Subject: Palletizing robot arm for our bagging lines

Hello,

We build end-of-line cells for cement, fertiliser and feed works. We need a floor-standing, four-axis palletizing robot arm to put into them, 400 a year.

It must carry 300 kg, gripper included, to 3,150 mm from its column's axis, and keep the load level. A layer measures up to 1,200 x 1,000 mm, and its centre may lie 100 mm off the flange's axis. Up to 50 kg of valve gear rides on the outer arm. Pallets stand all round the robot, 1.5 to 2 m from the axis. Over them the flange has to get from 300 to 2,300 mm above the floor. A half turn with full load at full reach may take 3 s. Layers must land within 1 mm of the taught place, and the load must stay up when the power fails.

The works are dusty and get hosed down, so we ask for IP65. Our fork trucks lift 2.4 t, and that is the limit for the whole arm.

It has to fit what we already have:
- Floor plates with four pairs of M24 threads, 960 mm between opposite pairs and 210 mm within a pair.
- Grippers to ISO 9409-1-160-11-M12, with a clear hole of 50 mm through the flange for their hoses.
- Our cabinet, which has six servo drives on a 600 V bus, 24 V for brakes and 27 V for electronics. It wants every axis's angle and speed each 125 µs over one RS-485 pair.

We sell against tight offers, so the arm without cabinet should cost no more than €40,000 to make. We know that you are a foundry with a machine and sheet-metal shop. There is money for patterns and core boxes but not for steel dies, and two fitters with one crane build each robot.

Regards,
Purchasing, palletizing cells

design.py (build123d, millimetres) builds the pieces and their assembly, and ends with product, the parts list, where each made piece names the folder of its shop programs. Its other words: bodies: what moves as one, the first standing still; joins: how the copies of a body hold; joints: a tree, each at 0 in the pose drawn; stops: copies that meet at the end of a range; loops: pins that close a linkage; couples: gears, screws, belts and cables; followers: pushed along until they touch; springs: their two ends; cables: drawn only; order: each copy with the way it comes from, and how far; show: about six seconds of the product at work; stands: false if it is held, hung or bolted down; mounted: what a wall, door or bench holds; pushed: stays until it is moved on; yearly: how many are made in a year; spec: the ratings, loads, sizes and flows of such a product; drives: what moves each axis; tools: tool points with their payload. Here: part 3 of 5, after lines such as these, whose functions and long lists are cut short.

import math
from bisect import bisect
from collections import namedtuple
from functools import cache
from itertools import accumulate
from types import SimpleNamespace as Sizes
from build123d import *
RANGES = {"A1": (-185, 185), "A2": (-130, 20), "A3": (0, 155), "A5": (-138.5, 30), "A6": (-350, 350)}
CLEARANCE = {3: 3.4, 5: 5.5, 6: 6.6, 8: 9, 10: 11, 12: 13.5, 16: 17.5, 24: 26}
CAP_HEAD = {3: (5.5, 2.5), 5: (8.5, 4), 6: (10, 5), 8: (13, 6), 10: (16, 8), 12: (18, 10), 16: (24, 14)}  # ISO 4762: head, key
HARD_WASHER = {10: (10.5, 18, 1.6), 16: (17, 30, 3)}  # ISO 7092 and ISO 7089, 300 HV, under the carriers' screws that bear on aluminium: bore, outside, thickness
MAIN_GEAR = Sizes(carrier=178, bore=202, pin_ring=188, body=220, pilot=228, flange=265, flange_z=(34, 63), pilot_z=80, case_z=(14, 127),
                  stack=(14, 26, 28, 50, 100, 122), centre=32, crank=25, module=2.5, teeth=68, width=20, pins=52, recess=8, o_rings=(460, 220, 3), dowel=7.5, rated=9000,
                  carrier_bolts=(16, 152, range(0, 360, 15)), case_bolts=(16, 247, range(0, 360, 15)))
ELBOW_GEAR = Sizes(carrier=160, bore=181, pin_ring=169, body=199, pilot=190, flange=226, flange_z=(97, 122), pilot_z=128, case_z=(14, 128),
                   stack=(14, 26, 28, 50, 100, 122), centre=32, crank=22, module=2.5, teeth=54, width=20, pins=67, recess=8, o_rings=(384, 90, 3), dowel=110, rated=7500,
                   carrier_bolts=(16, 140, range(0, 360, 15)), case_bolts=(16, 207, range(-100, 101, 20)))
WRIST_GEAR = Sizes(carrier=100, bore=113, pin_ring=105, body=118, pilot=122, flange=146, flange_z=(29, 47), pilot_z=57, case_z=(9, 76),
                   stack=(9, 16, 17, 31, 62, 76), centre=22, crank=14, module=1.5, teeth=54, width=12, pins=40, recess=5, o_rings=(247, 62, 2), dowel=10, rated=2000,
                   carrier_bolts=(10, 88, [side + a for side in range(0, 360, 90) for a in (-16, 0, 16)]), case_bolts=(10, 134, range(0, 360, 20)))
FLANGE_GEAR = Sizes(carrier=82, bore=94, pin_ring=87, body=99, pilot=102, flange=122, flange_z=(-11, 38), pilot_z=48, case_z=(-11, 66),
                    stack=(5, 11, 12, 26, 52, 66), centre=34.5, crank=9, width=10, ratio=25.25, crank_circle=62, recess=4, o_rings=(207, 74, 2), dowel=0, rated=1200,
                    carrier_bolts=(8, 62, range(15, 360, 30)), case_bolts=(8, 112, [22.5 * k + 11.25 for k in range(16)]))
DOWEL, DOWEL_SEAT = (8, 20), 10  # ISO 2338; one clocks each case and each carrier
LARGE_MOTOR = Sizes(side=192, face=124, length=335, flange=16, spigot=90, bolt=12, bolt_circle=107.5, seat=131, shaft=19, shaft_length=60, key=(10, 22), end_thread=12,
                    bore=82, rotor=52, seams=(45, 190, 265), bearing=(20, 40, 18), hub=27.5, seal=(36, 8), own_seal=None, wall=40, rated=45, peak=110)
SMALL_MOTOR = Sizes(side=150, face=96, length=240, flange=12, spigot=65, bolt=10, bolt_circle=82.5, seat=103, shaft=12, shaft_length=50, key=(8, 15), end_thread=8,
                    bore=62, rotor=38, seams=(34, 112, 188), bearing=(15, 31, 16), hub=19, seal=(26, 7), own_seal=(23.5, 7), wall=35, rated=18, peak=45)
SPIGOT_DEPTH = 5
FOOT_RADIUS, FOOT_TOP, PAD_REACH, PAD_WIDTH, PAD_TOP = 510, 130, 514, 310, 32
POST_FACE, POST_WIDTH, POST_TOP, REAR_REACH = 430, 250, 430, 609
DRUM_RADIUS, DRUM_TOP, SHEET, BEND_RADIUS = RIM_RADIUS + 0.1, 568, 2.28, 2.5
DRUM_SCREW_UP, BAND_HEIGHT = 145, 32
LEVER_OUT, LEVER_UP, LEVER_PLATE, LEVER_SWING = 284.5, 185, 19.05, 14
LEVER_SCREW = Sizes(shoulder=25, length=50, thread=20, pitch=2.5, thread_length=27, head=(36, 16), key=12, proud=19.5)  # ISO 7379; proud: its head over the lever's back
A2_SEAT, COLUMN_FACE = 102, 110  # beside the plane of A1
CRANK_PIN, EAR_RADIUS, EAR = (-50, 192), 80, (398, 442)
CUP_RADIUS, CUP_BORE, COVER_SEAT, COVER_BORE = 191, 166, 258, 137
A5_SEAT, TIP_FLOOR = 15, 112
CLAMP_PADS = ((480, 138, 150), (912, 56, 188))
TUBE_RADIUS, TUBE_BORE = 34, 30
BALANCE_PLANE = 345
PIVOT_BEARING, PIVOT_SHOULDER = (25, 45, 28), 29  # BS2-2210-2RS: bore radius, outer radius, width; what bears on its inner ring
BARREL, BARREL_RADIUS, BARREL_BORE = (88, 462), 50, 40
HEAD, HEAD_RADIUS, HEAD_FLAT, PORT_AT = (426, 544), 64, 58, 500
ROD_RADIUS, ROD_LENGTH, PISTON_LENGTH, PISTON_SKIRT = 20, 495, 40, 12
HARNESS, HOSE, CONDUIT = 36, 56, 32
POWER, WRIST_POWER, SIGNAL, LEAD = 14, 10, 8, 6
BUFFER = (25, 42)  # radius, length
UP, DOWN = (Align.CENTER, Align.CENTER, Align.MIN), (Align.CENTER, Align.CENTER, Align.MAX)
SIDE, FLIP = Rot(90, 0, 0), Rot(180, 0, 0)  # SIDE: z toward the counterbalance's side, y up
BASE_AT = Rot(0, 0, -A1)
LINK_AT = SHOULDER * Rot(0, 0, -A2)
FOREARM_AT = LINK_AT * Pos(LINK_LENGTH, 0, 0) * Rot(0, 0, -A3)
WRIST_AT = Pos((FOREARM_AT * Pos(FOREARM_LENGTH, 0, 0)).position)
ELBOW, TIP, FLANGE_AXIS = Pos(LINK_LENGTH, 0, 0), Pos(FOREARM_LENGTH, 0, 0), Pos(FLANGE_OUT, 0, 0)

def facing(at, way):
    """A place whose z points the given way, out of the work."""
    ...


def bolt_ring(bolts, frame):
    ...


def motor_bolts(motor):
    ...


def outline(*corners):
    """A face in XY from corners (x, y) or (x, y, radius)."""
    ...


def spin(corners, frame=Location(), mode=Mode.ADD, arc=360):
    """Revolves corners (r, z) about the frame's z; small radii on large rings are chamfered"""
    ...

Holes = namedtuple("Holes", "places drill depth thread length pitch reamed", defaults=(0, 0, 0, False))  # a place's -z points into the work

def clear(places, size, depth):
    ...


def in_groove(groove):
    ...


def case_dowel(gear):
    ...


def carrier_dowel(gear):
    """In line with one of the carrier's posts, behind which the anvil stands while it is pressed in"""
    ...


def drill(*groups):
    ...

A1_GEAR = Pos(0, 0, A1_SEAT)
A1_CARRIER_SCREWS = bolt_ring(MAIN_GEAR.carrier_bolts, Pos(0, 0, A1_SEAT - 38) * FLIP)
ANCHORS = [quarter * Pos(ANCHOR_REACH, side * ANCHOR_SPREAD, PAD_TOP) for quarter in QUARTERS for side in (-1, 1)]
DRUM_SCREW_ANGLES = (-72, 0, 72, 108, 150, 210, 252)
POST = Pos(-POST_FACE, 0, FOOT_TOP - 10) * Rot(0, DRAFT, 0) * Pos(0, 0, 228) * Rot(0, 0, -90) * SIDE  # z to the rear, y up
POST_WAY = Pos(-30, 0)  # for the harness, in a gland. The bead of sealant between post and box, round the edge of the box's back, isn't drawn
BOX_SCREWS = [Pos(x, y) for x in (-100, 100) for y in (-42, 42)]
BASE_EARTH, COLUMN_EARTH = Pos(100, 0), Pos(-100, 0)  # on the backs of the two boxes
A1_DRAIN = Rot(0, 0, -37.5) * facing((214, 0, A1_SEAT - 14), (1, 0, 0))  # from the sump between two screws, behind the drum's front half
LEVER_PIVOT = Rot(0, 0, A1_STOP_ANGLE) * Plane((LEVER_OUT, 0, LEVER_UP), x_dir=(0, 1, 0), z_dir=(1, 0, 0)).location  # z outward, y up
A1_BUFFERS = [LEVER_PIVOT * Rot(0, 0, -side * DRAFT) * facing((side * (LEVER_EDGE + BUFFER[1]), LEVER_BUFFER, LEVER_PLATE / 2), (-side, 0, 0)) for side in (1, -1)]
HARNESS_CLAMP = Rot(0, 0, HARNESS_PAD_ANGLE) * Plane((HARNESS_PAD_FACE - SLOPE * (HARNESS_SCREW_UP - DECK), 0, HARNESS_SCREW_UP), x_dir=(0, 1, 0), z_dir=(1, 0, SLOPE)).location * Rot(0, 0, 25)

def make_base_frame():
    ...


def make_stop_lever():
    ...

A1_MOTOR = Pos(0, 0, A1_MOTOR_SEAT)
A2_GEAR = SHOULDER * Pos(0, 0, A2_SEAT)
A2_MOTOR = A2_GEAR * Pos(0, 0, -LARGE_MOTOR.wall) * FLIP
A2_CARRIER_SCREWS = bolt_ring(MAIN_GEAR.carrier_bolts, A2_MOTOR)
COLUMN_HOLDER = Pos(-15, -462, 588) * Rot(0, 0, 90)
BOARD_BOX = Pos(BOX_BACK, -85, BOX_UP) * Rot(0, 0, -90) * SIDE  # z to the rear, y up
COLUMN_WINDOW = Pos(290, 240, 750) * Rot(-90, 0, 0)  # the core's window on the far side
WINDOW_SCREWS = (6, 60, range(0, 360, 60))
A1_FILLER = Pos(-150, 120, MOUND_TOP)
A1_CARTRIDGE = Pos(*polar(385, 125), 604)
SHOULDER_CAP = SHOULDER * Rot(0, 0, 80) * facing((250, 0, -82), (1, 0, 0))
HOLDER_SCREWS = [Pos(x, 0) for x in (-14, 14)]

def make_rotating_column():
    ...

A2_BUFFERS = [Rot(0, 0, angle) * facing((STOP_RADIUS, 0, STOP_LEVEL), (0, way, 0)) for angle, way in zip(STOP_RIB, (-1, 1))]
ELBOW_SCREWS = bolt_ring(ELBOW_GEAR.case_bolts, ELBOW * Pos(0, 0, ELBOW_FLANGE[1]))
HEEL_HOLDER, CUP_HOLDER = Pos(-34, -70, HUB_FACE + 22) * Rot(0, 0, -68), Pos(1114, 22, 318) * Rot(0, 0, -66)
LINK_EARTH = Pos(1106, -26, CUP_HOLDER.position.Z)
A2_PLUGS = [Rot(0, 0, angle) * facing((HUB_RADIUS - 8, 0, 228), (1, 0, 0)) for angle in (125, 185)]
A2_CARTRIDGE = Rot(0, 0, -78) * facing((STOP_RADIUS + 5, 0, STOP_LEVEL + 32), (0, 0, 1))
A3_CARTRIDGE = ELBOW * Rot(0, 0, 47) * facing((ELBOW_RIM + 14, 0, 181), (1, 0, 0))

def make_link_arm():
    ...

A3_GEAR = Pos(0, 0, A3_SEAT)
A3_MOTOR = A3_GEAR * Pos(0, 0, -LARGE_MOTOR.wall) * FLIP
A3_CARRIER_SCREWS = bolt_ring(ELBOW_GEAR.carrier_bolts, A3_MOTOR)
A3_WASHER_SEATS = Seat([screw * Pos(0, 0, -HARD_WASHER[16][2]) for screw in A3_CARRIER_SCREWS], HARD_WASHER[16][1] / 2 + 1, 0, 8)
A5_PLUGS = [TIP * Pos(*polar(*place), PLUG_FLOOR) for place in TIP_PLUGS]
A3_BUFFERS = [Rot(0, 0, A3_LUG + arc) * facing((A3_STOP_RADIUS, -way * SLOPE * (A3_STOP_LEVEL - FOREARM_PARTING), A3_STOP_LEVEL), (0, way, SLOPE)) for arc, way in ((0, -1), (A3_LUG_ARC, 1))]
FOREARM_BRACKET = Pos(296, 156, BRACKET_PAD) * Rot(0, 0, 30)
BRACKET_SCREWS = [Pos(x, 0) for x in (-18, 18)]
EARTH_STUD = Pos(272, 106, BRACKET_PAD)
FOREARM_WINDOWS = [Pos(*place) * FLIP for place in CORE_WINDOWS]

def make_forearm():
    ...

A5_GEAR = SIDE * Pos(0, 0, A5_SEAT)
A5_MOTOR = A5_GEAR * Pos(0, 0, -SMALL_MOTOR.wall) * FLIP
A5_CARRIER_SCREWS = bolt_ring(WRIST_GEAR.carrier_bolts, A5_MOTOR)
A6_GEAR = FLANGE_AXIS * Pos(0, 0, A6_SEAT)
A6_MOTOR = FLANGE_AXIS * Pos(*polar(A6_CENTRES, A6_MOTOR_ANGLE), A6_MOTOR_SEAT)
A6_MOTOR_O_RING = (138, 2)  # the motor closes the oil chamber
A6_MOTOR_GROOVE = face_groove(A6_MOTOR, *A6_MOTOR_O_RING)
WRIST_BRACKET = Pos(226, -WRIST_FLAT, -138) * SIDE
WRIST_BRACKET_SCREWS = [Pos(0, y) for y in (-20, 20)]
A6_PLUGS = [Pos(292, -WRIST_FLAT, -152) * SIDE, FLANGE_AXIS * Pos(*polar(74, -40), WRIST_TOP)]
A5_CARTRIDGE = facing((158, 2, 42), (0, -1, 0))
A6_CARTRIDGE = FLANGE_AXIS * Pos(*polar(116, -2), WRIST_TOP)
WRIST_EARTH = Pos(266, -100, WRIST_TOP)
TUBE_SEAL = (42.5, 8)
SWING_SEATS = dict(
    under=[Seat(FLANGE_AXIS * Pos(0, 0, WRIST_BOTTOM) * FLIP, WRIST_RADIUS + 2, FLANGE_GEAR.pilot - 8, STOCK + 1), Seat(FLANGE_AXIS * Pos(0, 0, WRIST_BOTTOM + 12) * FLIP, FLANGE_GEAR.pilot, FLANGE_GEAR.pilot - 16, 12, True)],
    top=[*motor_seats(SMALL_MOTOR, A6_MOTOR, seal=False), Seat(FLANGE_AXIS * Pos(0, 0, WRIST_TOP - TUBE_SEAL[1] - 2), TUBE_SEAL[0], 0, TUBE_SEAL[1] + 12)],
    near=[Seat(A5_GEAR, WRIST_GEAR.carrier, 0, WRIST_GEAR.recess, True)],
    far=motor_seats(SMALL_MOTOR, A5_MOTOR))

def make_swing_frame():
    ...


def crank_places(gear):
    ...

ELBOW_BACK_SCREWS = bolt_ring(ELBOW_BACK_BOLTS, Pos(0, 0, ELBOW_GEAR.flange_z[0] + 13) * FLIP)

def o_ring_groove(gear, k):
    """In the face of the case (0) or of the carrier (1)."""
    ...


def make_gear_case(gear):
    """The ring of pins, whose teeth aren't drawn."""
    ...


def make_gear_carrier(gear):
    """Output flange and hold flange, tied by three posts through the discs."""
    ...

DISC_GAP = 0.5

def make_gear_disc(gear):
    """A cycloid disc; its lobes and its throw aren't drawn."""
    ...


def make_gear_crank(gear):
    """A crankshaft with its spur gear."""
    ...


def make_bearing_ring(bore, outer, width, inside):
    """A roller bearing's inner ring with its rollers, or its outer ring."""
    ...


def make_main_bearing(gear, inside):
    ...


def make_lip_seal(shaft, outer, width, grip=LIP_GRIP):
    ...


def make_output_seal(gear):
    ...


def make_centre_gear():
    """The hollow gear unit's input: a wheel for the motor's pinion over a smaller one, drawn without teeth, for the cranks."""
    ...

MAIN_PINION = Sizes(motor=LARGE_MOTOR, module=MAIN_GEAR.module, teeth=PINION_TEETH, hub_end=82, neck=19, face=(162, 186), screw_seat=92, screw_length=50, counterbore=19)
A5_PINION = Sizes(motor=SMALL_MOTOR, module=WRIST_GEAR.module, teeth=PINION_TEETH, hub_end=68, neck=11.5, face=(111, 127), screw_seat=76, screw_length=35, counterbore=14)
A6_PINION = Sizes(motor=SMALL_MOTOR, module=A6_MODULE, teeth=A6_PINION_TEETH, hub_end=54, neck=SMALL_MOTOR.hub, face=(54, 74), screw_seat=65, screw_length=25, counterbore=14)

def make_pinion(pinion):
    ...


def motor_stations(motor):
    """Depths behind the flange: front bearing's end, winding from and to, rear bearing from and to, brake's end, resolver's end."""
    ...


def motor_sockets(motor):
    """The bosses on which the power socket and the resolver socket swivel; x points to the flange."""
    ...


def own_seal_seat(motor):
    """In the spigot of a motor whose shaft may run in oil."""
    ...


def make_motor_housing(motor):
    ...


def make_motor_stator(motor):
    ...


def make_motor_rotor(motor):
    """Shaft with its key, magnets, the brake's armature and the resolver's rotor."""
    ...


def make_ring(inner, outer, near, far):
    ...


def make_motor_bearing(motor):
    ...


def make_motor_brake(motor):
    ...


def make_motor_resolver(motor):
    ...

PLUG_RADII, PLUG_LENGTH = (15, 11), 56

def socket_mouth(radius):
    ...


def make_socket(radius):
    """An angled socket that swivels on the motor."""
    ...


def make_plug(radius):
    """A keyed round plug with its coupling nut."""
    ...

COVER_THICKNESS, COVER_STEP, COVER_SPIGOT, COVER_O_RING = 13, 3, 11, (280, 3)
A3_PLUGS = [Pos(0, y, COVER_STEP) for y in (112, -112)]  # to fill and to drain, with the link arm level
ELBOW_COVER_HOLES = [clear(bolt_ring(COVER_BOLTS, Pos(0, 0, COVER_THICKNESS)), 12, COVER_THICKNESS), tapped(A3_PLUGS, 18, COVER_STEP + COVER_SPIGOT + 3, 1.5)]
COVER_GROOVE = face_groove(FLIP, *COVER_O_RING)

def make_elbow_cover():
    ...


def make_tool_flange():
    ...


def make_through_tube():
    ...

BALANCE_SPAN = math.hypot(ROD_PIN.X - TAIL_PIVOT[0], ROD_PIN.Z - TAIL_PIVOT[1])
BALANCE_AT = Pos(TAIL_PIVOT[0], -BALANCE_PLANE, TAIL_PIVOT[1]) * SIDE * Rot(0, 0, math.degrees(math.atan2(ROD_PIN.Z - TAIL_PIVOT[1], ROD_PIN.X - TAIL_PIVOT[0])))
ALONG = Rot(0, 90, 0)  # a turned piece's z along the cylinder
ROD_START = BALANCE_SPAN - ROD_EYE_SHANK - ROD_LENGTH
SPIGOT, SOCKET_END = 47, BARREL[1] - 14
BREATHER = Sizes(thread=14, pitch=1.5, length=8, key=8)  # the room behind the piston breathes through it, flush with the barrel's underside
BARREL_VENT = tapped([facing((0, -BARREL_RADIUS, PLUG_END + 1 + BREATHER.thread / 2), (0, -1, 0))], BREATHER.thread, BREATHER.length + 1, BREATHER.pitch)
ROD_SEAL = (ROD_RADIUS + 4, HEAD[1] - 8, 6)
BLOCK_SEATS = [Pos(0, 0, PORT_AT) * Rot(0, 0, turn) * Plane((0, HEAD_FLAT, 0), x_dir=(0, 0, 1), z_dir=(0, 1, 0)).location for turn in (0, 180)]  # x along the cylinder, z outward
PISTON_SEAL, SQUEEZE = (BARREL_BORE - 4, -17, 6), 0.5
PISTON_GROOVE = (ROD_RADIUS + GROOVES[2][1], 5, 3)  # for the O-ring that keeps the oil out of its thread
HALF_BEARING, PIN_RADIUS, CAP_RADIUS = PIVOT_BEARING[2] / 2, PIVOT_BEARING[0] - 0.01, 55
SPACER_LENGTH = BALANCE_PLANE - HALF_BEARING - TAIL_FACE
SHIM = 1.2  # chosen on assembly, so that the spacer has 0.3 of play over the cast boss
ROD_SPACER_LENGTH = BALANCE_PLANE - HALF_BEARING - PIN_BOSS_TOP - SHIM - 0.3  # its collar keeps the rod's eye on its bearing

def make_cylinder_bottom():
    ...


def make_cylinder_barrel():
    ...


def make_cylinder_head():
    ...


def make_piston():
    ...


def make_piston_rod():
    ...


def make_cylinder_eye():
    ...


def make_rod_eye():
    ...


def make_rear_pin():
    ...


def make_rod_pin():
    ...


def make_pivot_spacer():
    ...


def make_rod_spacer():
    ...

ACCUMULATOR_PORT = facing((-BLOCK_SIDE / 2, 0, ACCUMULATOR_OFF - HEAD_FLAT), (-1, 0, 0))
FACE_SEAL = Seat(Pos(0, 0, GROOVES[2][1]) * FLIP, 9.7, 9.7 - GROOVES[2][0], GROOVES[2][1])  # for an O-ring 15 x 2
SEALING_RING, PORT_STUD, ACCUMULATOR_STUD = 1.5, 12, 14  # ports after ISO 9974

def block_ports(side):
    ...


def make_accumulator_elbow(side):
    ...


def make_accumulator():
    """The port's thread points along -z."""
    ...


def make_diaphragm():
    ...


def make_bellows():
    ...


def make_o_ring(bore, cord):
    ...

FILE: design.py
def make_port_fitting(thread, length, across, reach, cap=0):
    """A fitting with a male thread along -z, a hexagon and a capped nose."""
    with BuildPart() as fitting:
        Cylinder(thread / 2, length, align=DOWN)
        with BuildSketch():
            RegularPolygon(across / 2, 6, major_radius=False)
        extrude(amount=min(14, reach / 2))
        spin([(0, 0), (across / 2 - 2, 0), (across / 2 - 2, reach, 1.5), (0, reach)])
        if cap:
            spin([(0, reach - 1), (cap, reach - 1, 3), (cap, reach + 28, 2), (cap - 5, reach + 28), (cap - 5, reach + 26), (cap - 3, reach + 26), (cap - 3, reach + 25), (0, reach + 25)])
    return fitting.part


GAUGE = (14, PORT_STUD, 19, 22, 32)


def make_gauge_dial():
    with BuildPart() as dial:
        with Locations((0, 0, GAUGE[3] + 25)):
            Cylinder(GAUGE[4] - 3, 1, align=UP)
            with Locations(Rot(0, 0, 40)):
                Box(24, 2, 2, align=(Align.MIN, Align.CENTER, Align.MIN))
    return dial.part


# ================================================================ sheet metal
Flange = namedtuple("Flange", "start end corners holes", defaults=((),))  # folded up 90 degrees on an edge that has the plate on its left; corners: (along, out)
Sheet = namedtuple("Sheet", "corners holes flanges thickness radius", defaults=((), (), SHEET, BEND_RADIUS))  # holes: (x, y, diameter) or (x, y, width, height)


def pierced(corners, holes):
    with BuildSketch(mode=Mode.PRIVATE) as sketch:
        add(outline(*corners))
        for x, y, *size in holes:
            with Locations((x, y)):
                Circle(size[0] / 2, mode=Mode.SUBTRACT) if len(size) == 1 else RectangleRounded(*size, 4, mode=Mode.SUBTRACT)
    return sketch.sketch.face()


def edge_frame(flange):
    """x runs back along the edge, y outward."""
    (x0, y0), (x1, y1) = flange.start, flange.end
    return Pos(x1, y1) * Rot(0, 0, math.degrees(math.atan2(y0 - y1, x0 - x1)))


def flange_frame(sheet, k):
    """The outer face of a folded flange; z points into the sheet."""
    fold = sheet.radius + sheet.thickness
    return edge_frame(sheet.flanges[k]) * Pos(0, fold, fold) * Rot(90, 0, 0)


def make_folded(sheet):
    thickness = sheet.thickness
    with BuildPart() as part:
        extrude(pierced(sheet.corners, sheet.holes), thickness, dir=(0, 0, 1))
        for k, flange in enumerate(sheet.flanges):
            frame, length = edge_frame(flange), math.dist(flange.start, flange.end)
            revolve(frame * SIDE * outline((0, 0), (length, 0), (length, thickness), (0, thickness)), Axis((frame * Pos(0, 0, thickness + sheet.radius)).position, Plane(frame).x_dir), 90)
            extrude(flange_frame(sheet, k) * pierced(flange.corners, flange.holes), thickness, dir=Plane(flange_frame(sheet, k)).z_dir)
    return part.part


FOLD = BEND_RADIUS + SHEET
LID_SCREW_BACK, LID_OVERHANG, CLINCH_HOLE = 14, 2, 6.4
GASKET, GASKET_SQUEEZED = (12, 6), 4  # foam strip: width, thickness


def wall(length, height, corner=0):
    return [(0, 0), (length, 0), *([(length, height, corner), (0, height, corner)] if corner else [(length, height), (0, height)])]


def holes_at(places, diameter):
    return [(place.position.X, place.position.Y, diameter) for place in places]

def tray(size, holes, walls):
    """An open box, width x height x depth; walls: holes in its bottom, right, top and left. Its corners butt; the welds that shut them are left out"""
    x, y, relief = size[0] / 2 - FOLD, size[1] / 2 - FOLD, 1
    edges = [((relief - x, -y), (x - relief, -y)), ((x, relief - y), (x, y - relief)), ((x - relief, y), (relief - x, y)), ((-x, y - relief), (-x, relief - y))]
    corners = [point for start, end in edges for point in (start, end)]
    height, flanges = size[2] - FOLD - GASKET_SQUEEZED, []
    nuts = [(x - relief + place, size[2] - FOLD - LID_SCREW_BACK, CLINCH_HOLE) for place in lid_screws_along(size)]
    for edge, inside, past, more in zip(edges, walls, (relief + FOLD, relief + BEND_RADIUS - 0.5) * 2, (nuts, []) * 2):
        length = math.dist(*edge)
        flanges.append(Flange(*edge, [(0, 0), (length, 0), (length + past, 1), (length + past, height), (-past, height), (-past, 1)], [*inside, *more]))
    return Sheet(corners, holes_at(BOX_SCREWS, CLEARANCE[8]) + holes, flanges)


def lid(size, holes):
    x, y = size[0] / 2 + LID_OVERHANG, size[1] / 2 + SHEET + 0.2 - FOLD
    screws = [(x + place, LID_SCREW_BACK + SHEET - FOLD, CLEARANCE[5]) for place in lid_screws_along(size)]
    return Sheet([(-x, -y), (x, -y), (x, y), (-x, y)], holes, [Flange(*edge, wall(2 * x, 20, 4), screws) for edge in (((-x, -y), (x, -y)), ((x, y), (-x, y)))])


def lid_screws_along(size):
    return -size[0] / 2 + 45, size[0] / 2 - 45


def lid_screws(size, lift=0):
    return [facing((x, side * (size[1] / 2 + lift), size[2] - LID_SCREW_BACK), (0, side, 0)) for x in lid_screws_along(size) for side in (-1, 1)]


def lid_frame(size):
    return Pos(0, 0, size[2] + SHEET) * Rot(0, 180, 0)


def make_gasket(size):
    """It lies in the lid, and the edges of the box sink into it"""
    with BuildPart() as gasket:
        with BuildSketch(Plane.XY.offset(SHEET)):
            Rectangle(size[0] + 2 * LID_OVERHANG, size[1])
            offset(amount=-GASKET[0], mode=Mode.SUBTRACT)
        extrude(amount=GASKET[1])
        fillet(gasket.edges().group_by(Axis.Z)[0].filter_by(Axis.X).sort_by(SortBy.LENGTH)[-2:], BEND_RADIUS)
    return gasket.part


CONNECTION_SIZE, BOARD_BOX_SIZE = (250, 146, 105), (310, 140, 138)
BOARD_SIZE, BOARD_SCREWS = (160, 110, 1.6), [Pos(x, y) for x in (-73, 73) for y in (-48, 48)]
RESOLVER_PLUGS, RESOLVER_ROW = {name: -62 + 26.5 * k for k, name in enumerate(RANGES)}, 45  # their first pins
FOLLOWER_TABS, TAB_HOLE = [Pos(x, 25) for x in (60, 44)], 3.5  # under the exciter's two transistors
STANDOFF_HOLE, STANDOFF_LENGTH = 4.2, 10
CONNECTION_BOX = tray(CONNECTION_SIZE, [(0, 0, 140, 80), *holes_at([BASE_EARTH], CLEARANCE[8])], [(), (), (), ()])
X30_AT, X30_SCREWS, X31_AT, EARTH_BOLT_AT = Pos(-30, 0), [Pos(x, y) for x in (-65, 65) for y in (-18, 18)], Pos(85, 25), Pos(85, -30)
CONNECTION_LID = lid(CONNECTION_SIZE, [(-X30_AT.position.X, 0, 112, 36), (-X31_AT.position.X, X31_AT.position.Y, 25.2), (-EARTH_BOLT_AT.position.X, EARTH_BOLT_AT.position.Y, CLEARANCE[8]),
                                       *holes_at([Rot(0, 180, 0) * X30_AT * place for place in X30_SCREWS], CLINCH_HOLE)])
X30_HEIGHT = REAR_REACH - POST_FACE - CONNECTION_SIZE[2] - SHEET
HARNESS_INLET, HOSE_OUTLET, MOTOR_OUTLETS = (214, 32), (78, 82), ((46, 48), (102, 48))  # along the wall, and out from the back
BOARD_BOX_SHEET = tray(BOARD_BOX_SIZE, holes_at(BOARD_SCREWS, STANDOFF_HOLE) + holes_at([COLUMN_EARTH], CLEARANCE[8]),
                       [[(*HARNESS_INLET, 50.2)], [(*HOSE_OUTLET, HOSE + 7.2)], (), [(*place, 40.2) for place in MOTOR_OUTLETS]])
BOARD_BOX_LID = lid(BOARD_BOX_SIZE, [])


def make_connection_box():
    return make_folded(CONNECTION_BOX)


def make_connection_lid():
    return make_folded(CONNECTION_LID)


def make_board_box():
    return make_folded(BOARD_BOX_SHEET)


def make_board_box_lid():
    return make_folded(BOARD_BOX_LID)


def make_resolver_board():
    with BuildPart() as board:
        with BuildSketch():
            Rectangle(*BOARD_SIZE[:2])
            with Locations(*BOARD_SCREWS):
                Circle(1.6, mode=Mode.SUBTRACT)
            with Locations(*FOLLOWER_TABS):
                Circle(TAB_HOLE / 2, mode=Mode.SUBTRACT)
        extrude(amount=BOARD_SIZE[2])
    return board.part


PLATE, PLATE_BEND = 4.76, 5
HOLDER_ON_BRACKET = Pos(6, 103) * FLIP * Rot(0, 0, 128)
FOREARM_BRACKET_SHEET = Sheet([(-34, -16, 6), (32, -16, 6), (32, 18), (-34, 18)], holes_at(BRACKET_SCREWS, CLEARANCE[8]),
                              [Flange((32, 18), (-34, 18), [(0, 0), (66, 0), (66, 30, 8), (36, 145, 8), (-26, 145, 8), (-26, 65, 8), (0, 24, 8)],
                                      holes_at([HOLDER_ON_BRACKET * place for place in HOLDER_SCREWS], CLEARANCE[8]))], PLATE, PLATE_BEND)
FOREARM_HOLDER = FOREARM_BRACKET * flange_frame(FOREARM_BRACKET_SHEET, 0) * HOLDER_ON_BRACKET
WRIST_BRACKET_SHEET = Sheet([(-18, -36), (18, -36, 6), (18, 37), (-15, 37), (-18, 34)], holes_at(WRIST_BRACKET_SCREWS, CLEARANCE[8]),
                            [Flange((-18, 34), (-18, -36), [(0, 0), (70, 0), (70, 69, 4), (44, 69, 4), (0, 18, 4)]), Flange((18, 37), (-15, 37), wall(33, 43, 6), [(16, 23, CLEARANCE[8])])], PLATE, PLATE_BEND)
WRIST_CLAMP = WRIST_BRACKET * flange_frame(WRIST_BRACKET_SHEET, 1) * Pos(16, 23) * FLIP * Rot(0, 0, 20)


def make_forearm_bracket():
    return make_folded(FOREARM_BRACKET_SHEET)


def make_wrist_bracket():
    return make_folded(WRIST_BRACKET_SHEET)


CORE_COVER_RADIUS = 69


def make_core_cover():
    with BuildPart() as cover:
        with BuildSketch():
            Circle(CORE_COVER_RADIUS)
            with Locations(*bolt_ring(WINDOW_SCREWS, Location())):
                Circle(CLEARANCE[6] / 2, mode=Mode.SUBTRACT)
        extrude(amount=SHEET)
    return cover.part


# The drum's halves and the band over their seams lie about +x.
SHELL_ARC, BAND_RADIUS, BAND_SCREW_UP = 179.8, DRUM_RADIUS + SHEET, DRUM_TOP - BAND_HEIGHT + 10
BAND_ANGLES = range(-75, 76, 30)
NOTCH_ARC = 2 * math.degrees(math.asin((POST_WIDTH / 2 + 3) / DRUM_RADIUS))


def radial(radius, angles, height):
    return [Rot(0, 0, angle) * facing((radius, 0, height), (1, 0, 0)) for angle in angles]


def drum_holes(rear):
    angles = [angle - 180 * rear for angle in DRUM_SCREW_ANGLES if abs(angle - 180 * rear) < 90]
    return [clear(radial(BAND_RADIUS, angles, DRUM_SCREW_UP), 5, 4), Holes(radial(BAND_RADIUS, BAND_ANGLES, BAND_SCREW_UP), CLINCH_HOLE, 4)]


def shell(radius, bottom, top, arc, mode=Mode.ADD, thickness=SHEET):
    spin([(radius, bottom), (radius + thickness, bottom), (radius + thickness, top), (radius, top)], Rot(0, 0, -arc / 2), mode, arc)


def make_drum_half(rear):
    with BuildPart() as half:
        shell(DRUM_RADIUS, FOOT_TOP, DRUM_TOP, SHELL_ARC)
        if rear:
            shell(DRUM_RADIUS - 1, 0, POST_TOP + 3, NOTCH_ARC, Mode.SUBTRACT, 5)
        drill(*drum_holes(rear))
    return half.part


BAND_HOLES = clear(radial(BAND_RADIUS + SHEET, BAND_ANGLES, BAND_SCREW_UP), 5, 4)


def make_drum_band():
    with BuildPart() as band:
        shell(BAND_RADIUS, DRUM_TOP - BAND_HEIGHT, DRUM_TOP, SHELL_ARC)
        drill(BAND_HOLES)
    return band.part


# ================================================================ standard parts and fittings
def socket(across, top, depth):
    with BuildSketch(Plane.XY.offset(top), mode=Mode.PRIVATE) as key:
        RegularPolygon(across / 2, 6, major_radius=False)
    extrude(key.sketch, -depth, mode=Mode.SUBTRACT)


def shank(size, length):
    return [(0, -length), (size / 2 - 0.6, -length), (size / 2, 0.6 - length), (size / 2, 0)]


@cache
def make_cap_screw(size, length):
    head, key = CAP_HEAD[size]
    with BuildPart() as screw:
        spin([*shank(size, length), (head / 2, 0), (head / 2, 0.9 * size), (0.44 * head, size), (0, size)])
        socket(key, size, 0.55 * size)
    return screw.part


@cache
def make_button_screw(size, length):
    head, height = {5: (9.5, 2.75), 6: (10.5, 3.3)}[size]
    with BuildPart() as screw:
        spin([*shank(size, length), (head / 2, 0), (head / 2, 0.15 * height), (0.4 * head, 0.62 * height), (0.24 * head, height), (0, height)])
        socket(size - 2, height, 0.6 * height)
    return screw.part


def make_hard_washer(size):
    bore, outside, thickness = HARD_WASHER[size]
    return make_ring(bore / 2, outside / 2, 0, thickness)


def make_hexagon(across, height, size, length=0):
    """A hexagon bolt, or without a length a nut."""
    with BuildPart() as part:
        with BuildSketch():
            RegularPolygon(across / 2, 6, major_radius=False)
        extrude(amount=height)
        spin([(0, 0), (across, 0), (across, height - across * 0.29), (across / 2, height), (0, height)], mode=Mode.INTERSECT)
        spin([*shank(size, length), (0, 0)]) if length else Cylinder(size / 2, 3 * height, mode=Mode.SUBTRACT)
    return part.part


def make_locking_nut():
    """M8, with a nylon insert."""
    with BuildPart() as nut:
        add(make_hexagon(13, 6.8, 8))
        spin([(4, 6.8), (6.1, 6.8), (6.1, 8.3), (5.2, 9.2), (4, 9.2)])
    return nut.part


def make_standoff():
    """Its thread, like the screws through the box's back, is shut with sealant, which isn't drawn"""
    with BuildPart() as standoff:
        spin([(1.5, 0), (STANDOFF_HOLE / 2, 0), (STANDOFF_HOLE / 2, STANDOFF_LENGTH), (1.5, STANDOFF_LENGTH)])
    return standoff.part


CLINCH_THREAD = (-1.4, 7.5)


def make_clinch_nut():
    """Blind, so that its screw doesn't open the box. The knurl and undercut into which the sheet flows aren't drawn"""
    start, end = CLINCH_THREAD
    with BuildPart() as nut:
        spin([(2.5, start), (CLINCH_HOLE / 2, start), (CLINCH_HOLE / 2, 0), (4.35, 0), (4.35, 2), (3.9, 2), (3.9, end + 2, 1), (0, end + 2), (0, end), (2.5, end)])
    return nut.part


def make_oil_plug():
    """Its taper isn't drawn"""
    with BuildPart() as plug:
        spin([*shank(18, 10), (0, 0)])
        socket(8, 0, 5)
    return plug.part


def make_breather():
    """Porous throughout. Its taper isn't drawn"""
    with BuildPart() as plug:
        spin([*shank(BREATHER.thread, BREATHER.length), (0, 0)])
        socket(BREATHER.key, 0, 5)
    return plug.part


def make_thread_cap():
    with BuildPart() as cap:
        spin([*shank(16, 18), (24, 0), (24, 48, 12), (0, 48)])
    return cap.part


def make_shoulder_screw(screw):
    radius, (head, height) = screw.shoulder / 2 - 0.025, screw.head
    thread = [(r, z - screw.length) for r, z in shank(screw.thread, screw.thread_length)]
    with BuildPart() as part:
        spin([*thread, (radius - 1, -screw.length), (radius, 1.5 - screw.length), (radius, 0), (head / 2, 0), (head / 2, height - 1.5), (head / 2 - 1.5, height), (0, height)])
        socket(screw.key, height, height / 2)
    return part.part


def make_dowel():
    with BuildPart() as pin:
        Cylinder(DOWEL[0] / 2, DOWEL[1], align=UP)
        chamfer(pin.edges().filter_by(GeomType.CIRCLE), 0.5)
    return pin.part


def make_buffer():
    with BuildPart() as buffer:
        spin([*shank(10, 16), (BUFFER[0], 0), (BUFFER[0], BUFFER[1], 14), (0, BUFFER[1])])
    return buffer.part


HOLDER_AXIS, HOLDER_FOOT, CLAMP_OFFSET, CLAMP_BAND = 50, 8, 32, 2


def make_hose_holder():
    """A hinged ring on a foot; the hose runs along y, and the screws go in through the ring's open top. Its ball insert, which swivels 30 degrees, isn't drawn"""
    with BuildPart() as holder:
        with BuildSketch(Plane.XZ):
            with Locations((0, HOLDER_AXIS)):
                Circle(HOSE / 2 + 10)
            Trapezoid(62, HOLDER_AXIS, 96, align=(Align.CENTER, Align.MIN))
            with Locations((0, HOLDER_AXIS)):
                Circle(HOSE / 2 + 0.3, mode=Mode.SUBTRACT)
        extrude(amount=16, both=True)
        with Locations(*(Pos(0, 0, HOLDER_FOOT) * place for place in HOLDER_SCREWS)):
            Cylinder(7, 100, align=UP, mode=Mode.SUBTRACT)
            Cylinder(CLEARANCE[8] / 2, HOLDER_FOOT, align=DOWN, mode=Mode.SUBTRACT)
    return holder.part


def make_cable_clamp(cable):
    """A lined P-clamp; its screw stands at the origin, and the cable runs along x on the side of -y."""
    centre = (-CLAMP_OFFSET, cable / 2 + CLAMP_BAND + 0.3)
    with BuildPart() as clamp:
        with BuildSketch(Plane.YZ):
            with Locations(centre):
                Circle(centre[1])
            with Locations((-CLAMP_OFFSET, 0)):
                Rectangle(CLAMP_OFFSET + 11, 2 * CLAMP_BAND, align=(Align.MIN, Align.MIN))
            with Locations(centre):
                Circle(centre[1] - CLAMP_BAND, mode=Mode.SUBTRACT)
        extrude(amount=10, both=True)
        Cylinder(CLEARANCE[8] / 2, 12, mode=Mode.SUBTRACT)
    return clamp.part


GLAND_THREAD = 12


def make_bulkhead(hole, bore, reach):
    """A gland or panel socket; the sheet lies under z = 0."""
    radius = hole / 2
    with BuildPart() as gland:
        spin([(bore / 2, -GLAND_THREAD), (radius, -GLAND_THREAD), (radius, 0), (radius + 5, 0), (radius + 5, 9), (radius + 2, 10), (radius + 2, reach, 3), (bore / 2, reach)])
    return gland.part


HOSE_SEAL = 8  # it reaches so far to both sides of its gland's z = 0, and the hose ends on it
HOSE_WAYS = [(POWER, 15, 0), (WRIST_POWER, 6, -17), (WRIST_POWER, 6, 17), (LEAD, 0, 0), (SIGNAL, -12, -11), (SIGNAL, -17, 0), (SIGNAL, -12, 11)]  # diameter and place of each cable


def make_hose_seal():
    """A rubber insert in the hose gland, with a hole for each cable."""
    with BuildPart() as seal:
        with BuildSketch():
            Circle(HOSE / 2 + 0.2)
            for d, x, y in HOSE_WAYS:
                with Locations((x, y)):
                    Circle(d / 2, mode=Mode.SUBTRACT)
        extrude(amount=HOSE_SEAL, both=True)
    return seal.part


def make_motor_connector():
    """Heavy-duty bulkhead housing, size 24 B, with its levers."""
    with BuildPart() as housing:
        with BuildSketch():
            RectangleRounded(144, 50, 6)
            with Locations(*X30_SCREWS):
                Circle(CLEARANCE[5] / 2, mode=Mode.SUBTRACT)
        extrude(amount=5)
        with BuildSketch():
            RectangleRounded(118, 43, 6)
        extrude(amount=X30_HEIGHT)
        with Locations((-35, 0, 32), (35, 0, 32)):
            Box(14, 57, 30)
        with BuildSketch(Plane.XY.offset(X30_HEIGHT)):
            RectangleRounded(108, 34, 3)
        extrude(amount=-25, mode=Mode.SUBTRACT)
    return housing.part


# ================================================================ the five drives, as they stand
Drive = namedtuple("Drive", "gear case carrier motor seat turn swivel")  # turn: of the motor on its seat; swivel: of its two sockets
DRIVES = dict(
    A1=Drive(MAIN_GEAR, A1_GEAR, BASE_AT * A1_GEAR, LARGE_MOTOR, A1_MOTOR, -90, (90, 90)),
    A2=Drive(MAIN_GEAR, LINK_AT * Pos(0, 0, A2_SEAT), A2_GEAR, LARGE_MOTOR, A2_MOTOR, 180, (180, 180)),
    A3=Drive(ELBOW_GEAR, LINK_AT * ELBOW * A3_GEAR, FOREARM_AT * A3_GEAR, LARGE_MOTOR, FOREARM_AT * A3_MOTOR, 0, (-90, -90)),
    A5=Drive(WRIST_GEAR, FOREARM_AT * TIP * Pos(0, 0, A5_SEAT), WRIST_AT * A5_GEAR, SMALL_MOTOR, WRIST_AT * A5_MOTOR, 90, (90, 90)),
    A6=Drive(FLANGE_GEAR, WRIST_AT * A6_GEAR, WRIST_AT * A6_GEAR, SMALL_MOTOR, WRIST_AT * A6_MOTOR, 180, (45, 45)))
MAIN_DRIVES, LARGE_DRIVES, SMALL_DRIVES = ([DRIVES[name] for name in names] for names in (("A1", "A2"), ("A1", "A2", "A3"), ("A5", "A6")))
ELBOW_DRIVE, WRIST_DRIVE, FLANGE_DRIVE = DRIVES["A3"], DRIVES["A5"], DRIVES["A6"]


def motor_at(drive):
    return drive.seat * FLIP * Rot(0, 0, drive.turn)


def rotor_at(drive):
    """Turned so that a tooth of the pinion points at a gap of its wheel."""
    at = drive.carrier.position - drive.seat.position if drive is FLANGE_DRIVE else Plane(drive.carrier).x_dir
    return Plane(drive.seat.position, x_dir=Vector(at.X, at.Y, 0) if drive is FLANGE_DRIVE else at, z_dir=-Plane(drive.seat).z_dir).location


def case_at(drive):
    return drive.case


def carrier_at(drive):
    return drive.carrier


def cranks_at(drive):
    return within(drive.carrier, crank_places(drive.gear))


def output_seal_at(drive):
    return drive.case * Pos(0, 0, drive.gear.stack[0])


def bearings_at(drive):
    return [drive.case * Pos(0, 0, drive.gear.stack[k]) for k in (2, 4)]


def discs_at(drive):
    return [drive.carrier * Pos(0, 0, z) for z in (drive.gear.stack[3], sum(drive.gear.stack[3:5]) / 2 + DISC_GAP)]


def case_o_ring_at(drive):
    return drive.case * in_groove(o_ring_groove(drive.gear, 0))


def carrier_o_ring_at(drive):
    return drive.carrier * in_groove(o_ring_groove(drive.gear, 1))


def dowels_at(drive):
    return [pin * Pos(0, 0, -DOWEL_SEAT) for pin in (drive.case * case_dowel(drive.gear), drive.carrier * carrier_dowel(drive.gear))]


def motor_bearings_at(drive):
    return [motor_at(drive) * Pos(0, 0, -depth) for depth in (drive.motor.flange, motor_stations(drive.motor)[3])]


def socket_at(drive, k):
    return motor_at(drive) * motor_sockets(drive.motor)[k] * Rot(0, 0, drive.swivel[k])


def plug_at(drive, k):
    return socket_at(drive, k) * socket_mouth(PLUG_RADII[k])


def case_screws(drive):
    return bolt_ring(drive.gear.case_bolts, drive.case * Pos(0, 0, drive.gear.flange_z[0]) * FLIP)


def motor_screws(drive):
    return bolt_ring(motor_bolts(drive.motor), drive.seat * Pos(0, 0, drive.motor.flange))


def input_seal_at(drive):
    """Its lip faces the oil."""
    return drive.seat * Pos(0, 0, -SPIGOT_DEPTH - 4) * FLIP


def within(frame, places, lift=0):
    return [frame * place * Pos(0, 0, lift) for place in places]


BEHIND = FLIP * Pos(0, 0, SHEET)
CYLINDER, ROD = BALANCE_AT * ALONG, BALANCE_AT * ALONG * Pos(0, 0, ROD_START)
ROD_EYE_AT, ELBOWS_AT = BALANCE_AT * Pos(BALANCE_SPAN, 0), within(CYLINDER, BLOCK_SEATS)
BREATHER_AT = CYLINDER * BARREL_VENT.places[0]
ROD_PIN_AT = LINK_AT * Pos(*CRANK_PIN, BALANCE_PLANE)
PIVOTS_AT = within(Location(), [BALANCE_AT, ROD_EYE_AT], -HALF_BEARING)
PORTS_AT, VESSEL_PORTS_AT = within(ELBOWS_AT[0], block_ports(1)) + within(ELBOWS_AT[1], block_ports(-1)), [elbow * ACCUMULATOR_PORT for elbow in ELBOWS_AT]
(GAUGE_AT, *VALVES_AT), VESSELS_AT = (within(Location(), ports, SEALING_RING) for ports in (PORTS_AT, VESSEL_PORTS_AT))
POST_AT, COVER_AT = BASE_AT * POST, LINK_AT * ELBOW * Pos(0, 0, COVER_SEAT)
PLUG_PLATE = POST_AT * Pos(0, 0, CONNECTION_SIZE[2] + SHEET)
BOARD_AT = BOARD_BOX * Pos(0, 0, STANDOFF_LENGTH)
DRUM_AT, BAND_AT = ([BASE_AT * Rot(0, 0, angle + turn) for angle in (0, 180)] for turn in (0, 90))
WINDOWS_AT = [COLUMN_WINDOW, *within(FOREARM_AT, FOREARM_WINDOWS)]
HOLDERS_AT = [COLUMN_HOLDER, LINK_AT * HEEL_HOLDER, LINK_AT * CUP_HOLDER, FOREARM_AT * FOREARM_HOLDER]
CLAMPS_AT = [*(FOREARM_AT * Pos(*pad) * Rot(0, 0, turn) for pad, turn in zip(CLAMP_PADS, (-24, -14))), WRIST_AT * WRIST_CLAMP]
HARNESS_CLAMP_AT, LEVER_AT = BASE_AT * HARNESS_CLAMP, BASE_AT * LEVER_PIVOT * Rot(0, 0, -LEVER_SWING)
BUFFERS_AT = [*within(LINK_AT, A2_BUFFERS), *within(FOREARM_AT, A3_BUFFERS), *within(BASE_AT, A1_BUFFERS)]
HARNESS_GLAND_AT = BOARD_BOX * flange_frame(BOARD_BOX_SHEET, 0) * Pos(*HARNESS_INLET) * FLIP
POST_GLAND_AT = POST_AT * POST_WAY
HOSE_GLAND_AT = BOARD_BOX * flange_frame(BOARD_BOX_SHEET, 1) * Pos(*HOSE_OUTLET) * FLIP
MOTOR_GLANDS_AT = [BOARD_BOX * flange_frame(BOARD_BOX_SHEET, 3) * Pos(*place) * FLIP for place in MOTOR_OUTLETS]
OIL_PLUGS_AT = [BASE_AT * A1_DRAIN, A1_FILLER, *within(LINK_AT, A2_PLUGS), *within(FOREARM_AT, A5_PLUGS), *within(WRIST_AT, A6_PLUGS), *within(COVER_AT, A3_PLUGS)]
CARTRIDGES_AT = [A1_CARTRIDGE, *within(LINK_AT, [A2_CARTRIDGE, A3_CARTRIDGE]), *within(WRIST_AT, [A5_CARTRIDGE, A6_CARTRIDGE])]
EARTHS_AT = [*within(POST_AT, [BASE_EARTH], SHEET), *within(BOARD_BOX, [COLUMN_EARTH], SHEET), LINK_AT * LINK_EARTH, FOREARM_AT * EARTH_STUD, WRIST_AT * WRIST_EARTH]
LID_EARTHS_AT, LUG = [PLUG_PLATE * EARTH_BOLT_AT, PLUG_PLATE * EARTH_BOLT_AT * BEHIND], 1.5
SMALL_SCREWS_AT = [*within(POST_AT, BOX_SCREWS, SHEET), *within(BOARD_BOX, BOX_SCREWS, SHEET), *within(FOREARM_AT * FOREARM_BRACKET, BRACKET_SCREWS, PLATE),
                   *within(WRIST_AT * WRIST_BRACKET, WRIST_BRACKET_SCREWS, PLATE), *within(Location(), CLAMPS_AT[:2], 2 * CLAMP_BAND), LID_EARTHS_AT[0] * Pos(0, 0, LUG),
                   HARNESS_CLAMP_AT * Pos(0, 0, 2 * CLAMP_BAND)]
SHEET_SCREWS_AT = [*within(BASE_AT, radial(BAND_RADIUS, DRUM_SCREW_ANGLES, DRUM_SCREW_UP)), *(place for band in BAND_AT for place in within(band, BAND_HOLES.places)),
                   *within(POST_AT, lid_screws(CONNECTION_SIZE, SHEET + 0.2)), *within(BOARD_BOX, lid_screws(BOARD_BOX_SIZE, SHEET + 0.2))]
CLINCH_NUTS_AT = [place * BEHIND for place in (*(place for half in DRUM_AT for place in within(half, radial(BAND_RADIUS, BAND_ANGLES, BAND_SCREW_UP))), *within(POST_AT, lid_screws(CONNECTION_SIZE)),
                                               *within(BOARD_BOX, lid_screws(BOARD_BOX_SIZE)), *within(PLUG_PLATE * X30_AT, X30_SCREWS))]
NUTS_AT = [*within(HOLDERS_AT[3] * FLIP, HOLDER_SCREWS, PLATE), CLAMPS_AT[2] * FLIP * Pos(0, 0, PLATE), LID_EARTHS_AT[1] * Pos(0, 0, LUG)]


def at(places, piece):
    return [place * piece for place in places]


def each(drives, where):
    """The places that one function gives for several drives."""
    found = [where(drive) for drive in drives]
    return [place for places in found for place in (places if isinstance(places, list) else [places])]


if __name__ == "__main__":
    assembly = Compound(children=[
        BASE_AT * make_base_frame(),  # Base frame-1
        make_rotating_column(),  # Rotating column-1
        LINK_AT * make_link_arm(),  # Link arm-1
        FOREARM_AT * make_forearm(),  # Forearm-1
        WRIST_AT * make_swing_frame(),  # Swing frame-1
        COVER_AT * make_elbow_cover(),  # Elbow cover-1
        COVER_AT * in_groove(COVER_GROOVE) * make_o_ring(*COVER_O_RING),  # Cover O-ring-1
        FLANGE_DRIVE.carrier * make_tool_flange(),  # Tool flange-1
        FLANGE_DRIVE.carrier * make_through_tube(),  # Through tube-1
        *at(each(MAIN_DRIVES, case_at), make_gear_case(MAIN_GEAR)),  # Main gear case
        *at(each(MAIN_DRIVES, carrier_at), make_gear_carrier(MAIN_GEAR)),  # Main gear carrier
        *at(each(MAIN_DRIVES, discs_at), make_gear_disc(MAIN_GEAR)),  # Main cycloid disc
        *at(each(MAIN_DRIVES, cranks_at), make_gear_crank(MAIN_GEAR)),  # Main crankshaft
        *at(each(MAIN_DRIVES, bearings_at), make_main_bearing(MAIN_GEAR, False)),  # Main bearing outer ring
        *at(each(MAIN_DRIVES, bearings_at), make_main_bearing(MAIN_GEAR, True)),  # Main bearing inner ring
        *at(each(MAIN_DRIVES, output_seal_at), make_output_seal(MAIN_GEAR)),  # Main output seal
        *at(each(MAIN_DRIVES, case_o_ring_at), make_o_ring(*MAIN_GEAR.o_rings[::2])),  # Main case O-ring
        *at(each(MAIN_DRIVES, carrier_o_ring_at), make_o_ring(*MAIN_GEAR.o_rings[1:])),  # Main carrier O-ring
        *at(each([ELBOW_DRIVE], case_at), make_gear_case(ELBOW_GEAR)),  # Elbow gear case
        *at(each([ELBOW_DRIVE], carrier_at), make_gear_carrier(ELBOW_GEAR)),  # Elbow gear carrier
        *at(each([ELBOW_DRIVE], discs_at), make_gear_disc(ELBOW_GEAR)),  # Elbow cycloid disc
        *at(each([ELBOW_DRIVE], cranks_at), make_gear_crank(ELBOW_GEAR)),  # Elbow crankshaft
        *at(each([ELBOW_DRIVE], bearings_at), make_main_bearing(ELBOW_GEAR, False)),  # Elbow bearing outer ring
        *at(each([ELBOW_DRIVE], bearings_at), make_main_bearing(ELBOW_GEAR, True)),  # Elbow bearing inner ring
        *at(each([ELBOW_DRIVE], output_seal_at), make_output_seal(ELBOW_GEAR)),  # Elbow output seal
        *at(each([ELBOW_DRIVE], case_o_ring_at), make_o_ring(*ELBOW_GEAR.o_rings[::2])),  # Elbow case O-ring
        *at(each([ELBOW_DRIVE], carrier_o_ring_at), make_o_ring(*ELBOW_GEAR.o_rings[1:])),  # Elbow carrier O-ring
        *at(each([WRIST_DRIVE], case_at), make_gear_case(WRIST_GEAR)),  # Wrist gear case
        *at(each([WRIST_DRIVE], carrier_at), make_gear_carrier(WRIST_GEAR)),  # Wrist gear carrier

        *at(each([WRIST_DRIVE], discs_at), make_gear_disc(WRIST_GEAR)),  # Wrist cycloid disc
        *at(each([WRIST_DRIVE], cranks_at), make_gear_crank(WRIST_GEAR)),  # Wrist crankshaft
        *at(each([WRIST_DRIVE], bearings_at), make_main_bearing(WRIST_GEAR, False)),  # Wrist bearing outer ring
        *at(each([WRIST_DRIVE], bearings_at), make_main_bearing(WRIST_GEAR, True)),  # Wrist bearing inner ring
        *at(each([WRIST_DRIVE], output_seal_at), make_output_seal(WRIST_GEAR)),  # Wrist output seal
        *at(each([WRIST_DRIVE], case_o_ring_at), make_o_ring(*WRIST_GEAR.o_rings[::2])),  # Wrist case O-ring
        *at(each([WRIST_DRIVE], carrier_o_ring_at), make_o_ring(*WRIST_GEAR.o_rings[1:])),  # Wrist carrier O-ring
        *at(each([FLANGE_DRIVE], case_at), make_gear_case(FLANGE_GEAR)),  # Flange gear case
        *at(each([FLANGE_DRIVE], carrier_at), make_gear_carrier(FLANGE_GEAR)),  # Flange gear carrier
        *at(each([FLANGE_DRIVE], discs_at), make_gear_disc(FLANGE_GEAR)),  # Flange cycloid disc
        *at(each([FLANGE_DRIVE], cranks_at), make_gear_crank(FLANGE_GEAR)),  # Flange crankshaft
        *at(each([FLANGE_DRIVE], bearings_at), make_main_bearing(FLANGE_GEAR, False)),  # Flange bearing outer ring
        *at(each([FLANGE_DRIVE], bearings_at), make_main_bearing(FLANGE_GEAR, True)),  # Flange bearing inner ring
        *at(each([FLANGE_DRIVE], output_seal_at), make_output_seal(FLANGE_GEAR)),  # Flange output seal
        *at(each([FLANGE_DRIVE], case_o_ring_at), make_o_ring(*FLANGE_GEAR.o_rings[::2])),  # Flange case O-ring
        *at(each([FLANGE_DRIVE], carrier_o_ring_at), make_o_ring(*FLANGE_GEAR.o_rings[1:])),  # Flange carrier O-ring
        FLANGE_DRIVE.carrier * make_centre_gear(),  # Centre gear-1
        *at(each(DRIVES.values(), dowels_at), make_dowel()),  # Dowel
        *at(each(LARGE_DRIVES, motor_at), make_motor_housing(LARGE_MOTOR)),  # Large motor housing
        *at(each(LARGE_DRIVES, motor_at), make_motor_stator(LARGE_MOTOR)),  # Large motor stator
        *at(each(LARGE_DRIVES, rotor_at), make_motor_rotor(LARGE_MOTOR)),  # Large motor rotor
        *at(each(LARGE_DRIVES, motor_bearings_at), make_motor_bearing(LARGE_MOTOR)),  # Large motor bearing
        *at(each(LARGE_DRIVES, motor_at), make_motor_brake(LARGE_MOTOR)),  # Large motor brake
        *at(each(LARGE_DRIVES, motor_at), make_motor_resolver(LARGE_MOTOR)),  # Large motor resolver
        *at(each(SMALL_DRIVES, motor_at), make_motor_housing(SMALL_MOTOR)),  # Small motor housing
        *at(each(SMALL_DRIVES, motor_at), make_motor_stator(SMALL_MOTOR)),  # Small motor stator
        *at(each(SMALL_DRIVES, rotor_at), make_motor_rotor(SMALL_MOTOR)),  # Small motor rotor
        *at(each(SMALL_DRIVES, motor_bearings_at), make_motor_bearing(SMALL_MOTOR)),  # Small motor bearing
        *at(each(SMALL_DRIVES, motor_at), make_motor_brake(SMALL_MOTOR)),  # Small motor brake
        *at(each(SMALL_DRIVES, motor_at), make_motor_resolver(SMALL_MOTOR)),  # Small motor resolver
        *at([motor_at(drive) * own_seal_seat(SMALL_MOTOR) for drive in SMALL_DRIVES], make_lip_seal(SMALL_MOTOR.shaft + 3.5, *SMALL_MOTOR.own_seal)),  # Small motor seal
        *at([socket_at(drive, 0) for drive in DRIVES.values()], make_socket(PLUG_RADII[0])),  # Power socket
        *at([socket_at(drive, 1) for drive in DRIVES.values()], make_socket(PLUG_RADII[1])),  # Resolver socket
        *at([plug_at(drive, 0) for drive in DRIVES.values()], make_plug(PLUG_RADII[0])),  # Power plug
        *at([plug_at(drive, 1) for drive in DRIVES.values()], make_plug(PLUG_RADII[1])),  # Resolver plug
        *at(each(LARGE_DRIVES, rotor_at), make_pinion(MAIN_PINION)),  # Main pinion
        rotor_at(WRIST_DRIVE) * make_pinion(A5_PINION),  # Wrist pinion-1
        rotor_at(FLANGE_DRIVE) * make_pinion(A6_PINION),  # Flange pinion-1
        *at(each(LARGE_DRIVES, input_seal_at), make_lip_seal(LARGE_MOTOR.hub, *LARGE_MOTOR.seal)),  # Main input seal
        input_seal_at(WRIST_DRIVE) * make_lip_seal(SMALL_MOTOR.hub, *SMALL_MOTOR.seal),  # Wrist input seal-1
        WRIST_AT * SWING_SEATS["top"][2].frame * Pos(0, 0, TUBE_SEAL[1]) * FLIP * make_lip_seal(TUBE_RADIUS, *TUBE_SEAL),  # Tube seal-1
        WRIST_AT * in_groove(A6_MOTOR_GROOVE) * make_o_ring(*A6_MOTOR_O_RING),  # Motor O-ring-1
        BALANCE_AT * make_cylinder_eye(),  # Cylinder eye-1
        CYLINDER * make_cylinder_bottom(),  # Cylinder bottom-1
        CYLINDER * make_cylinder_barrel(),  # Cylinder barrel-1
        CYLINDER * make_cylinder_head(),  # Cylinder head-1
        ROD * make_piston(),  # Piston-1
        ROD * make_piston_rod(),  # Piston rod-1
        ROD_EYE_AT * make_rod_eye(),  # Rod eye-1
        BALANCE_AT * make_rear_pin(),  # Rear pin-1
        ROD_PIN_AT * make_rod_pin(),  # Rod pin-1
        PIVOTS_AT[0] * Pos(0, 0, -SPACER_LENGTH) * make_pivot_spacer(),  # Pivot spacer-1
        PIVOTS_AT[1] * Pos(0, 0, -ROD_SPACER_LENGTH) * make_rod_spacer(),  # Rod spacer-1
        PIVOTS_AT[1] * Pos(0, 0, -ROD_SPACER_LENGTH) * make_ring(PIVOT_BEARING[0] + 0.1, 31, -SHIM, 0),  # Shim-1
        *at(PIVOTS_AT, make_bearing_ring(*PIVOT_BEARING, False)),  # Pivot bearing outer ring
        *at(PIVOTS_AT, make_bearing_ring(*PIVOT_BEARING, True)),  # Pivot bearing inner ring
        ROD * make_ring(PISTON_SEAL[0], BARREL_BORE + SQUEEZE, PISTON_SEAL[1] + 0.5, sum(PISTON_SEAL[1:]) - 0.5),  # Piston seal-1
        ROD * Pos(0, 0, PISTON_GROOVE[1] + PISTON_GROOVE[2] / 2) * make_o_ring(2 * ROD_RADIUS - 0.5, 2),  # Piston O-ring-1
        CYLINDER * make_ring(ROD_RADIUS - SQUEEZE, ROD_SEAL[0], ROD_SEAL[1] + 0.5, sum(ROD_SEAL[1:]) - 0.5),  # Rod seal-1
        CYLINDER * Pos(0, 0, SOCKET_END + 6.1) * make_o_ring(89, 3),  # Barrel O-ring-1
        *at(within(Location(), ELBOWS_AT, FACE_SEAL.height / 2), make_o_ring(15, 2)),  # Port O-ring
        ELBOWS_AT[0] * make_accumulator_elbow(1),  # Upper elbow-1
        ELBOWS_AT[1] * make_accumulator_elbow(-1),  # Lower elbow-1
        *at(VESSEL_PORTS_AT, make_ring(11.1, 13.5, 0, SEALING_RING)),  # Sealing ring M22
        *at(PORTS_AT, make_ring(7.1, 9, 0, SEALING_RING)),  # Sealing ring M14
        *at(VESSELS_AT, make_accumulator()),  # Accumulator
        *at(VESSELS_AT, make_diaphragm()),  # Accumulator diaphragm
        GAUGE_AT * make_port_fitting(*GAUGE),  # Pressure gauge-1
        GAUGE_AT * make_gauge_dial(),  # Gauge dial-1
        VALVES_AT[0] * make_port_fitting(14, PORT_STUD, 19, 34),  # Bursting disc-1
        VALVES_AT[1] * make_port_fitting(14, PORT_STUD, 22, 62),  # Filling valve-1
        BREATHER_AT * make_breather(),  # Breather-1
        CYLINDER * Pos(0, 0, HEAD[1]) * make_bellows(),  # Bellows-1
        DRUM_AT[0] * make_drum_half(False),  # Front drum half-1
        DRUM_AT[1] * make_drum_half(True),  # Rear drum half-1
        *at(BAND_AT, make_drum_band()),  # Drum band
        POST_AT * make_connection_box(),  # Connection box-1
        POST_AT * lid_frame(CONNECTION_SIZE) * make_connection_lid(),  # Connection lid-1
        POST_AT * lid_frame(CONNECTION_SIZE) * make_gasket(CONNECTION_SIZE),  # Connection gasket-1
        PLUG_PLATE * X30_AT * make_motor_connector(),  # Motor connector-1
        PLUG_PLATE * X31_AT * make_bulkhead(25, 16, 34),  # Data connector-1
        PLUG_PLATE * X31_AT * BEHIND * make_hexagon(30, 4, 25),  # Lock nut M25-1
        BOARD_BOX * make_board_box(),  # Board box-1
        BOARD_BOX * lid_frame(BOARD_BOX_SIZE) * make_board_box_lid(),  # Board box lid-1
        BOARD_BOX * lid_frame(BOARD_BOX_SIZE) * make_gasket(BOARD_BOX_SIZE),  # Board box gasket-1
        BOARD_AT * make_resolver_board(),  # Resolver board-1
        *at(within(BOARD_BOX, BOARD_SCREWS), make_standoff()),  # Standoff
        HOSE_GLAND_AT * make_bulkhead(63, HOSE + 0.4, 26),  # Hose gland-1
        HOSE_GLAND_AT * make_hose_seal(),  # Hose seal-1
        *at(MOTOR_GLANDS_AT, make_bulkhead(40, 32, 22)),  # Cable gland
        HOSE_GLAND_AT * BEHIND * make_hexagon(75, 7, 63),  # Lock nut M63-1
        *at([gland * BEHIND for gland in MOTOR_GLANDS_AT], make_hexagon(46, 6, 40)),  # Lock nut M40
        *at([HARNESS_GLAND_AT, POST_GLAND_AT], make_bulkhead(50, HARNESS, 26)),  # Harness gland
        HARNESS_GLAND_AT * BEHIND * make_hexagon(60, 7, 50),  # Lock nut M50-1
        SHOULDER_CAP * make_thread_cap(),  # Thread cap-1
        *at(WINDOWS_AT, make_core_cover()),  # Core cover
        FOREARM_AT * FOREARM_BRACKET * make_forearm_bracket(),  # Forearm bracket-1
        WRIST_AT * WRIST_BRACKET * make_wrist_bracket(),  # Wrist bracket-1
        *at(HOLDERS_AT, make_hose_holder()),  # Hose holder
        *at(CLAMPS_AT, make_cable_clamp(CONDUIT)),  # Cable clamp
        HARNESS_CLAMP_AT * make_cable_clamp(HARNESS),  # Harness clamp-1
        *at(BUFFERS_AT, make_buffer()),  # Buffer
        LEVER_AT * make_stop_lever(),  # Stop lever-1
        LEVER_AT * Pos(0, 0, LEVER_SCREW.proud) * make_shoulder_screw(LEVER_SCREW),  # Lever screw-1
        *at(OIL_PLUGS_AT, make_oil_plug()),  # Oil plug
        *at(CARTRIDGES_AT, make_port_fitting(16, 11, 19, 14)),  # Gauge cartridge
        *at(within(BASE_AT, ANCHORS), make_ring(12.5, 22, 0, 4)),  # Anchor washer
        *at(within(BASE_AT, ANCHORS, 4), make_hexagon(36, 15, 24, PAD_TOP + 4)),  # Anchor bolt
        *at(within(BASE_AT, A1_CARRIER_SCREWS) + A2_CARRIER_SCREWS + within(FOREARM_AT, A3_CARRIER_SCREWS), make_cap_screw(16, 60)),  # Carrier screw
        *at(within(FOREARM_AT, A3_WASHER_SEATS.frame), make_hard_washer(16)),  # Hardened washer M16
        *at(each(MAIN_DRIVES, case_screws), make_cap_screw(16, 55)),  # Case screw
        *at(within(LINK_AT, ELBOW_SCREWS), make_cap_screw(16, 50)),  # Elbow screw
        *at(within(ELBOW_DRIVE.case, ELBOW_BACK_SCREWS), make_cap_screw(12, 35)),  # Elbow back screw
        *at(within(COVER_AT, ELBOW_COVER_HOLES[0].places), make_cap_screw(12, 30)),  # Cover screw
        *at(within(WRIST_AT, A5_CARRIER_SCREWS), make_hard_washer(10)),  # Hardened washer M10
        *at(within(WRIST_AT, A5_CARRIER_SCREWS, HARD_WASHER[10][2]), make_cap_screw(10, 50)),  # Wrist carrier screw
        *at(case_screws(WRIST_DRIVE), make_cap_screw(10, 35)),  # Wrist case screw
        *at(case_screws(FLANGE_DRIVE), make_cap_screw(8, 65)),  # Flange case screw
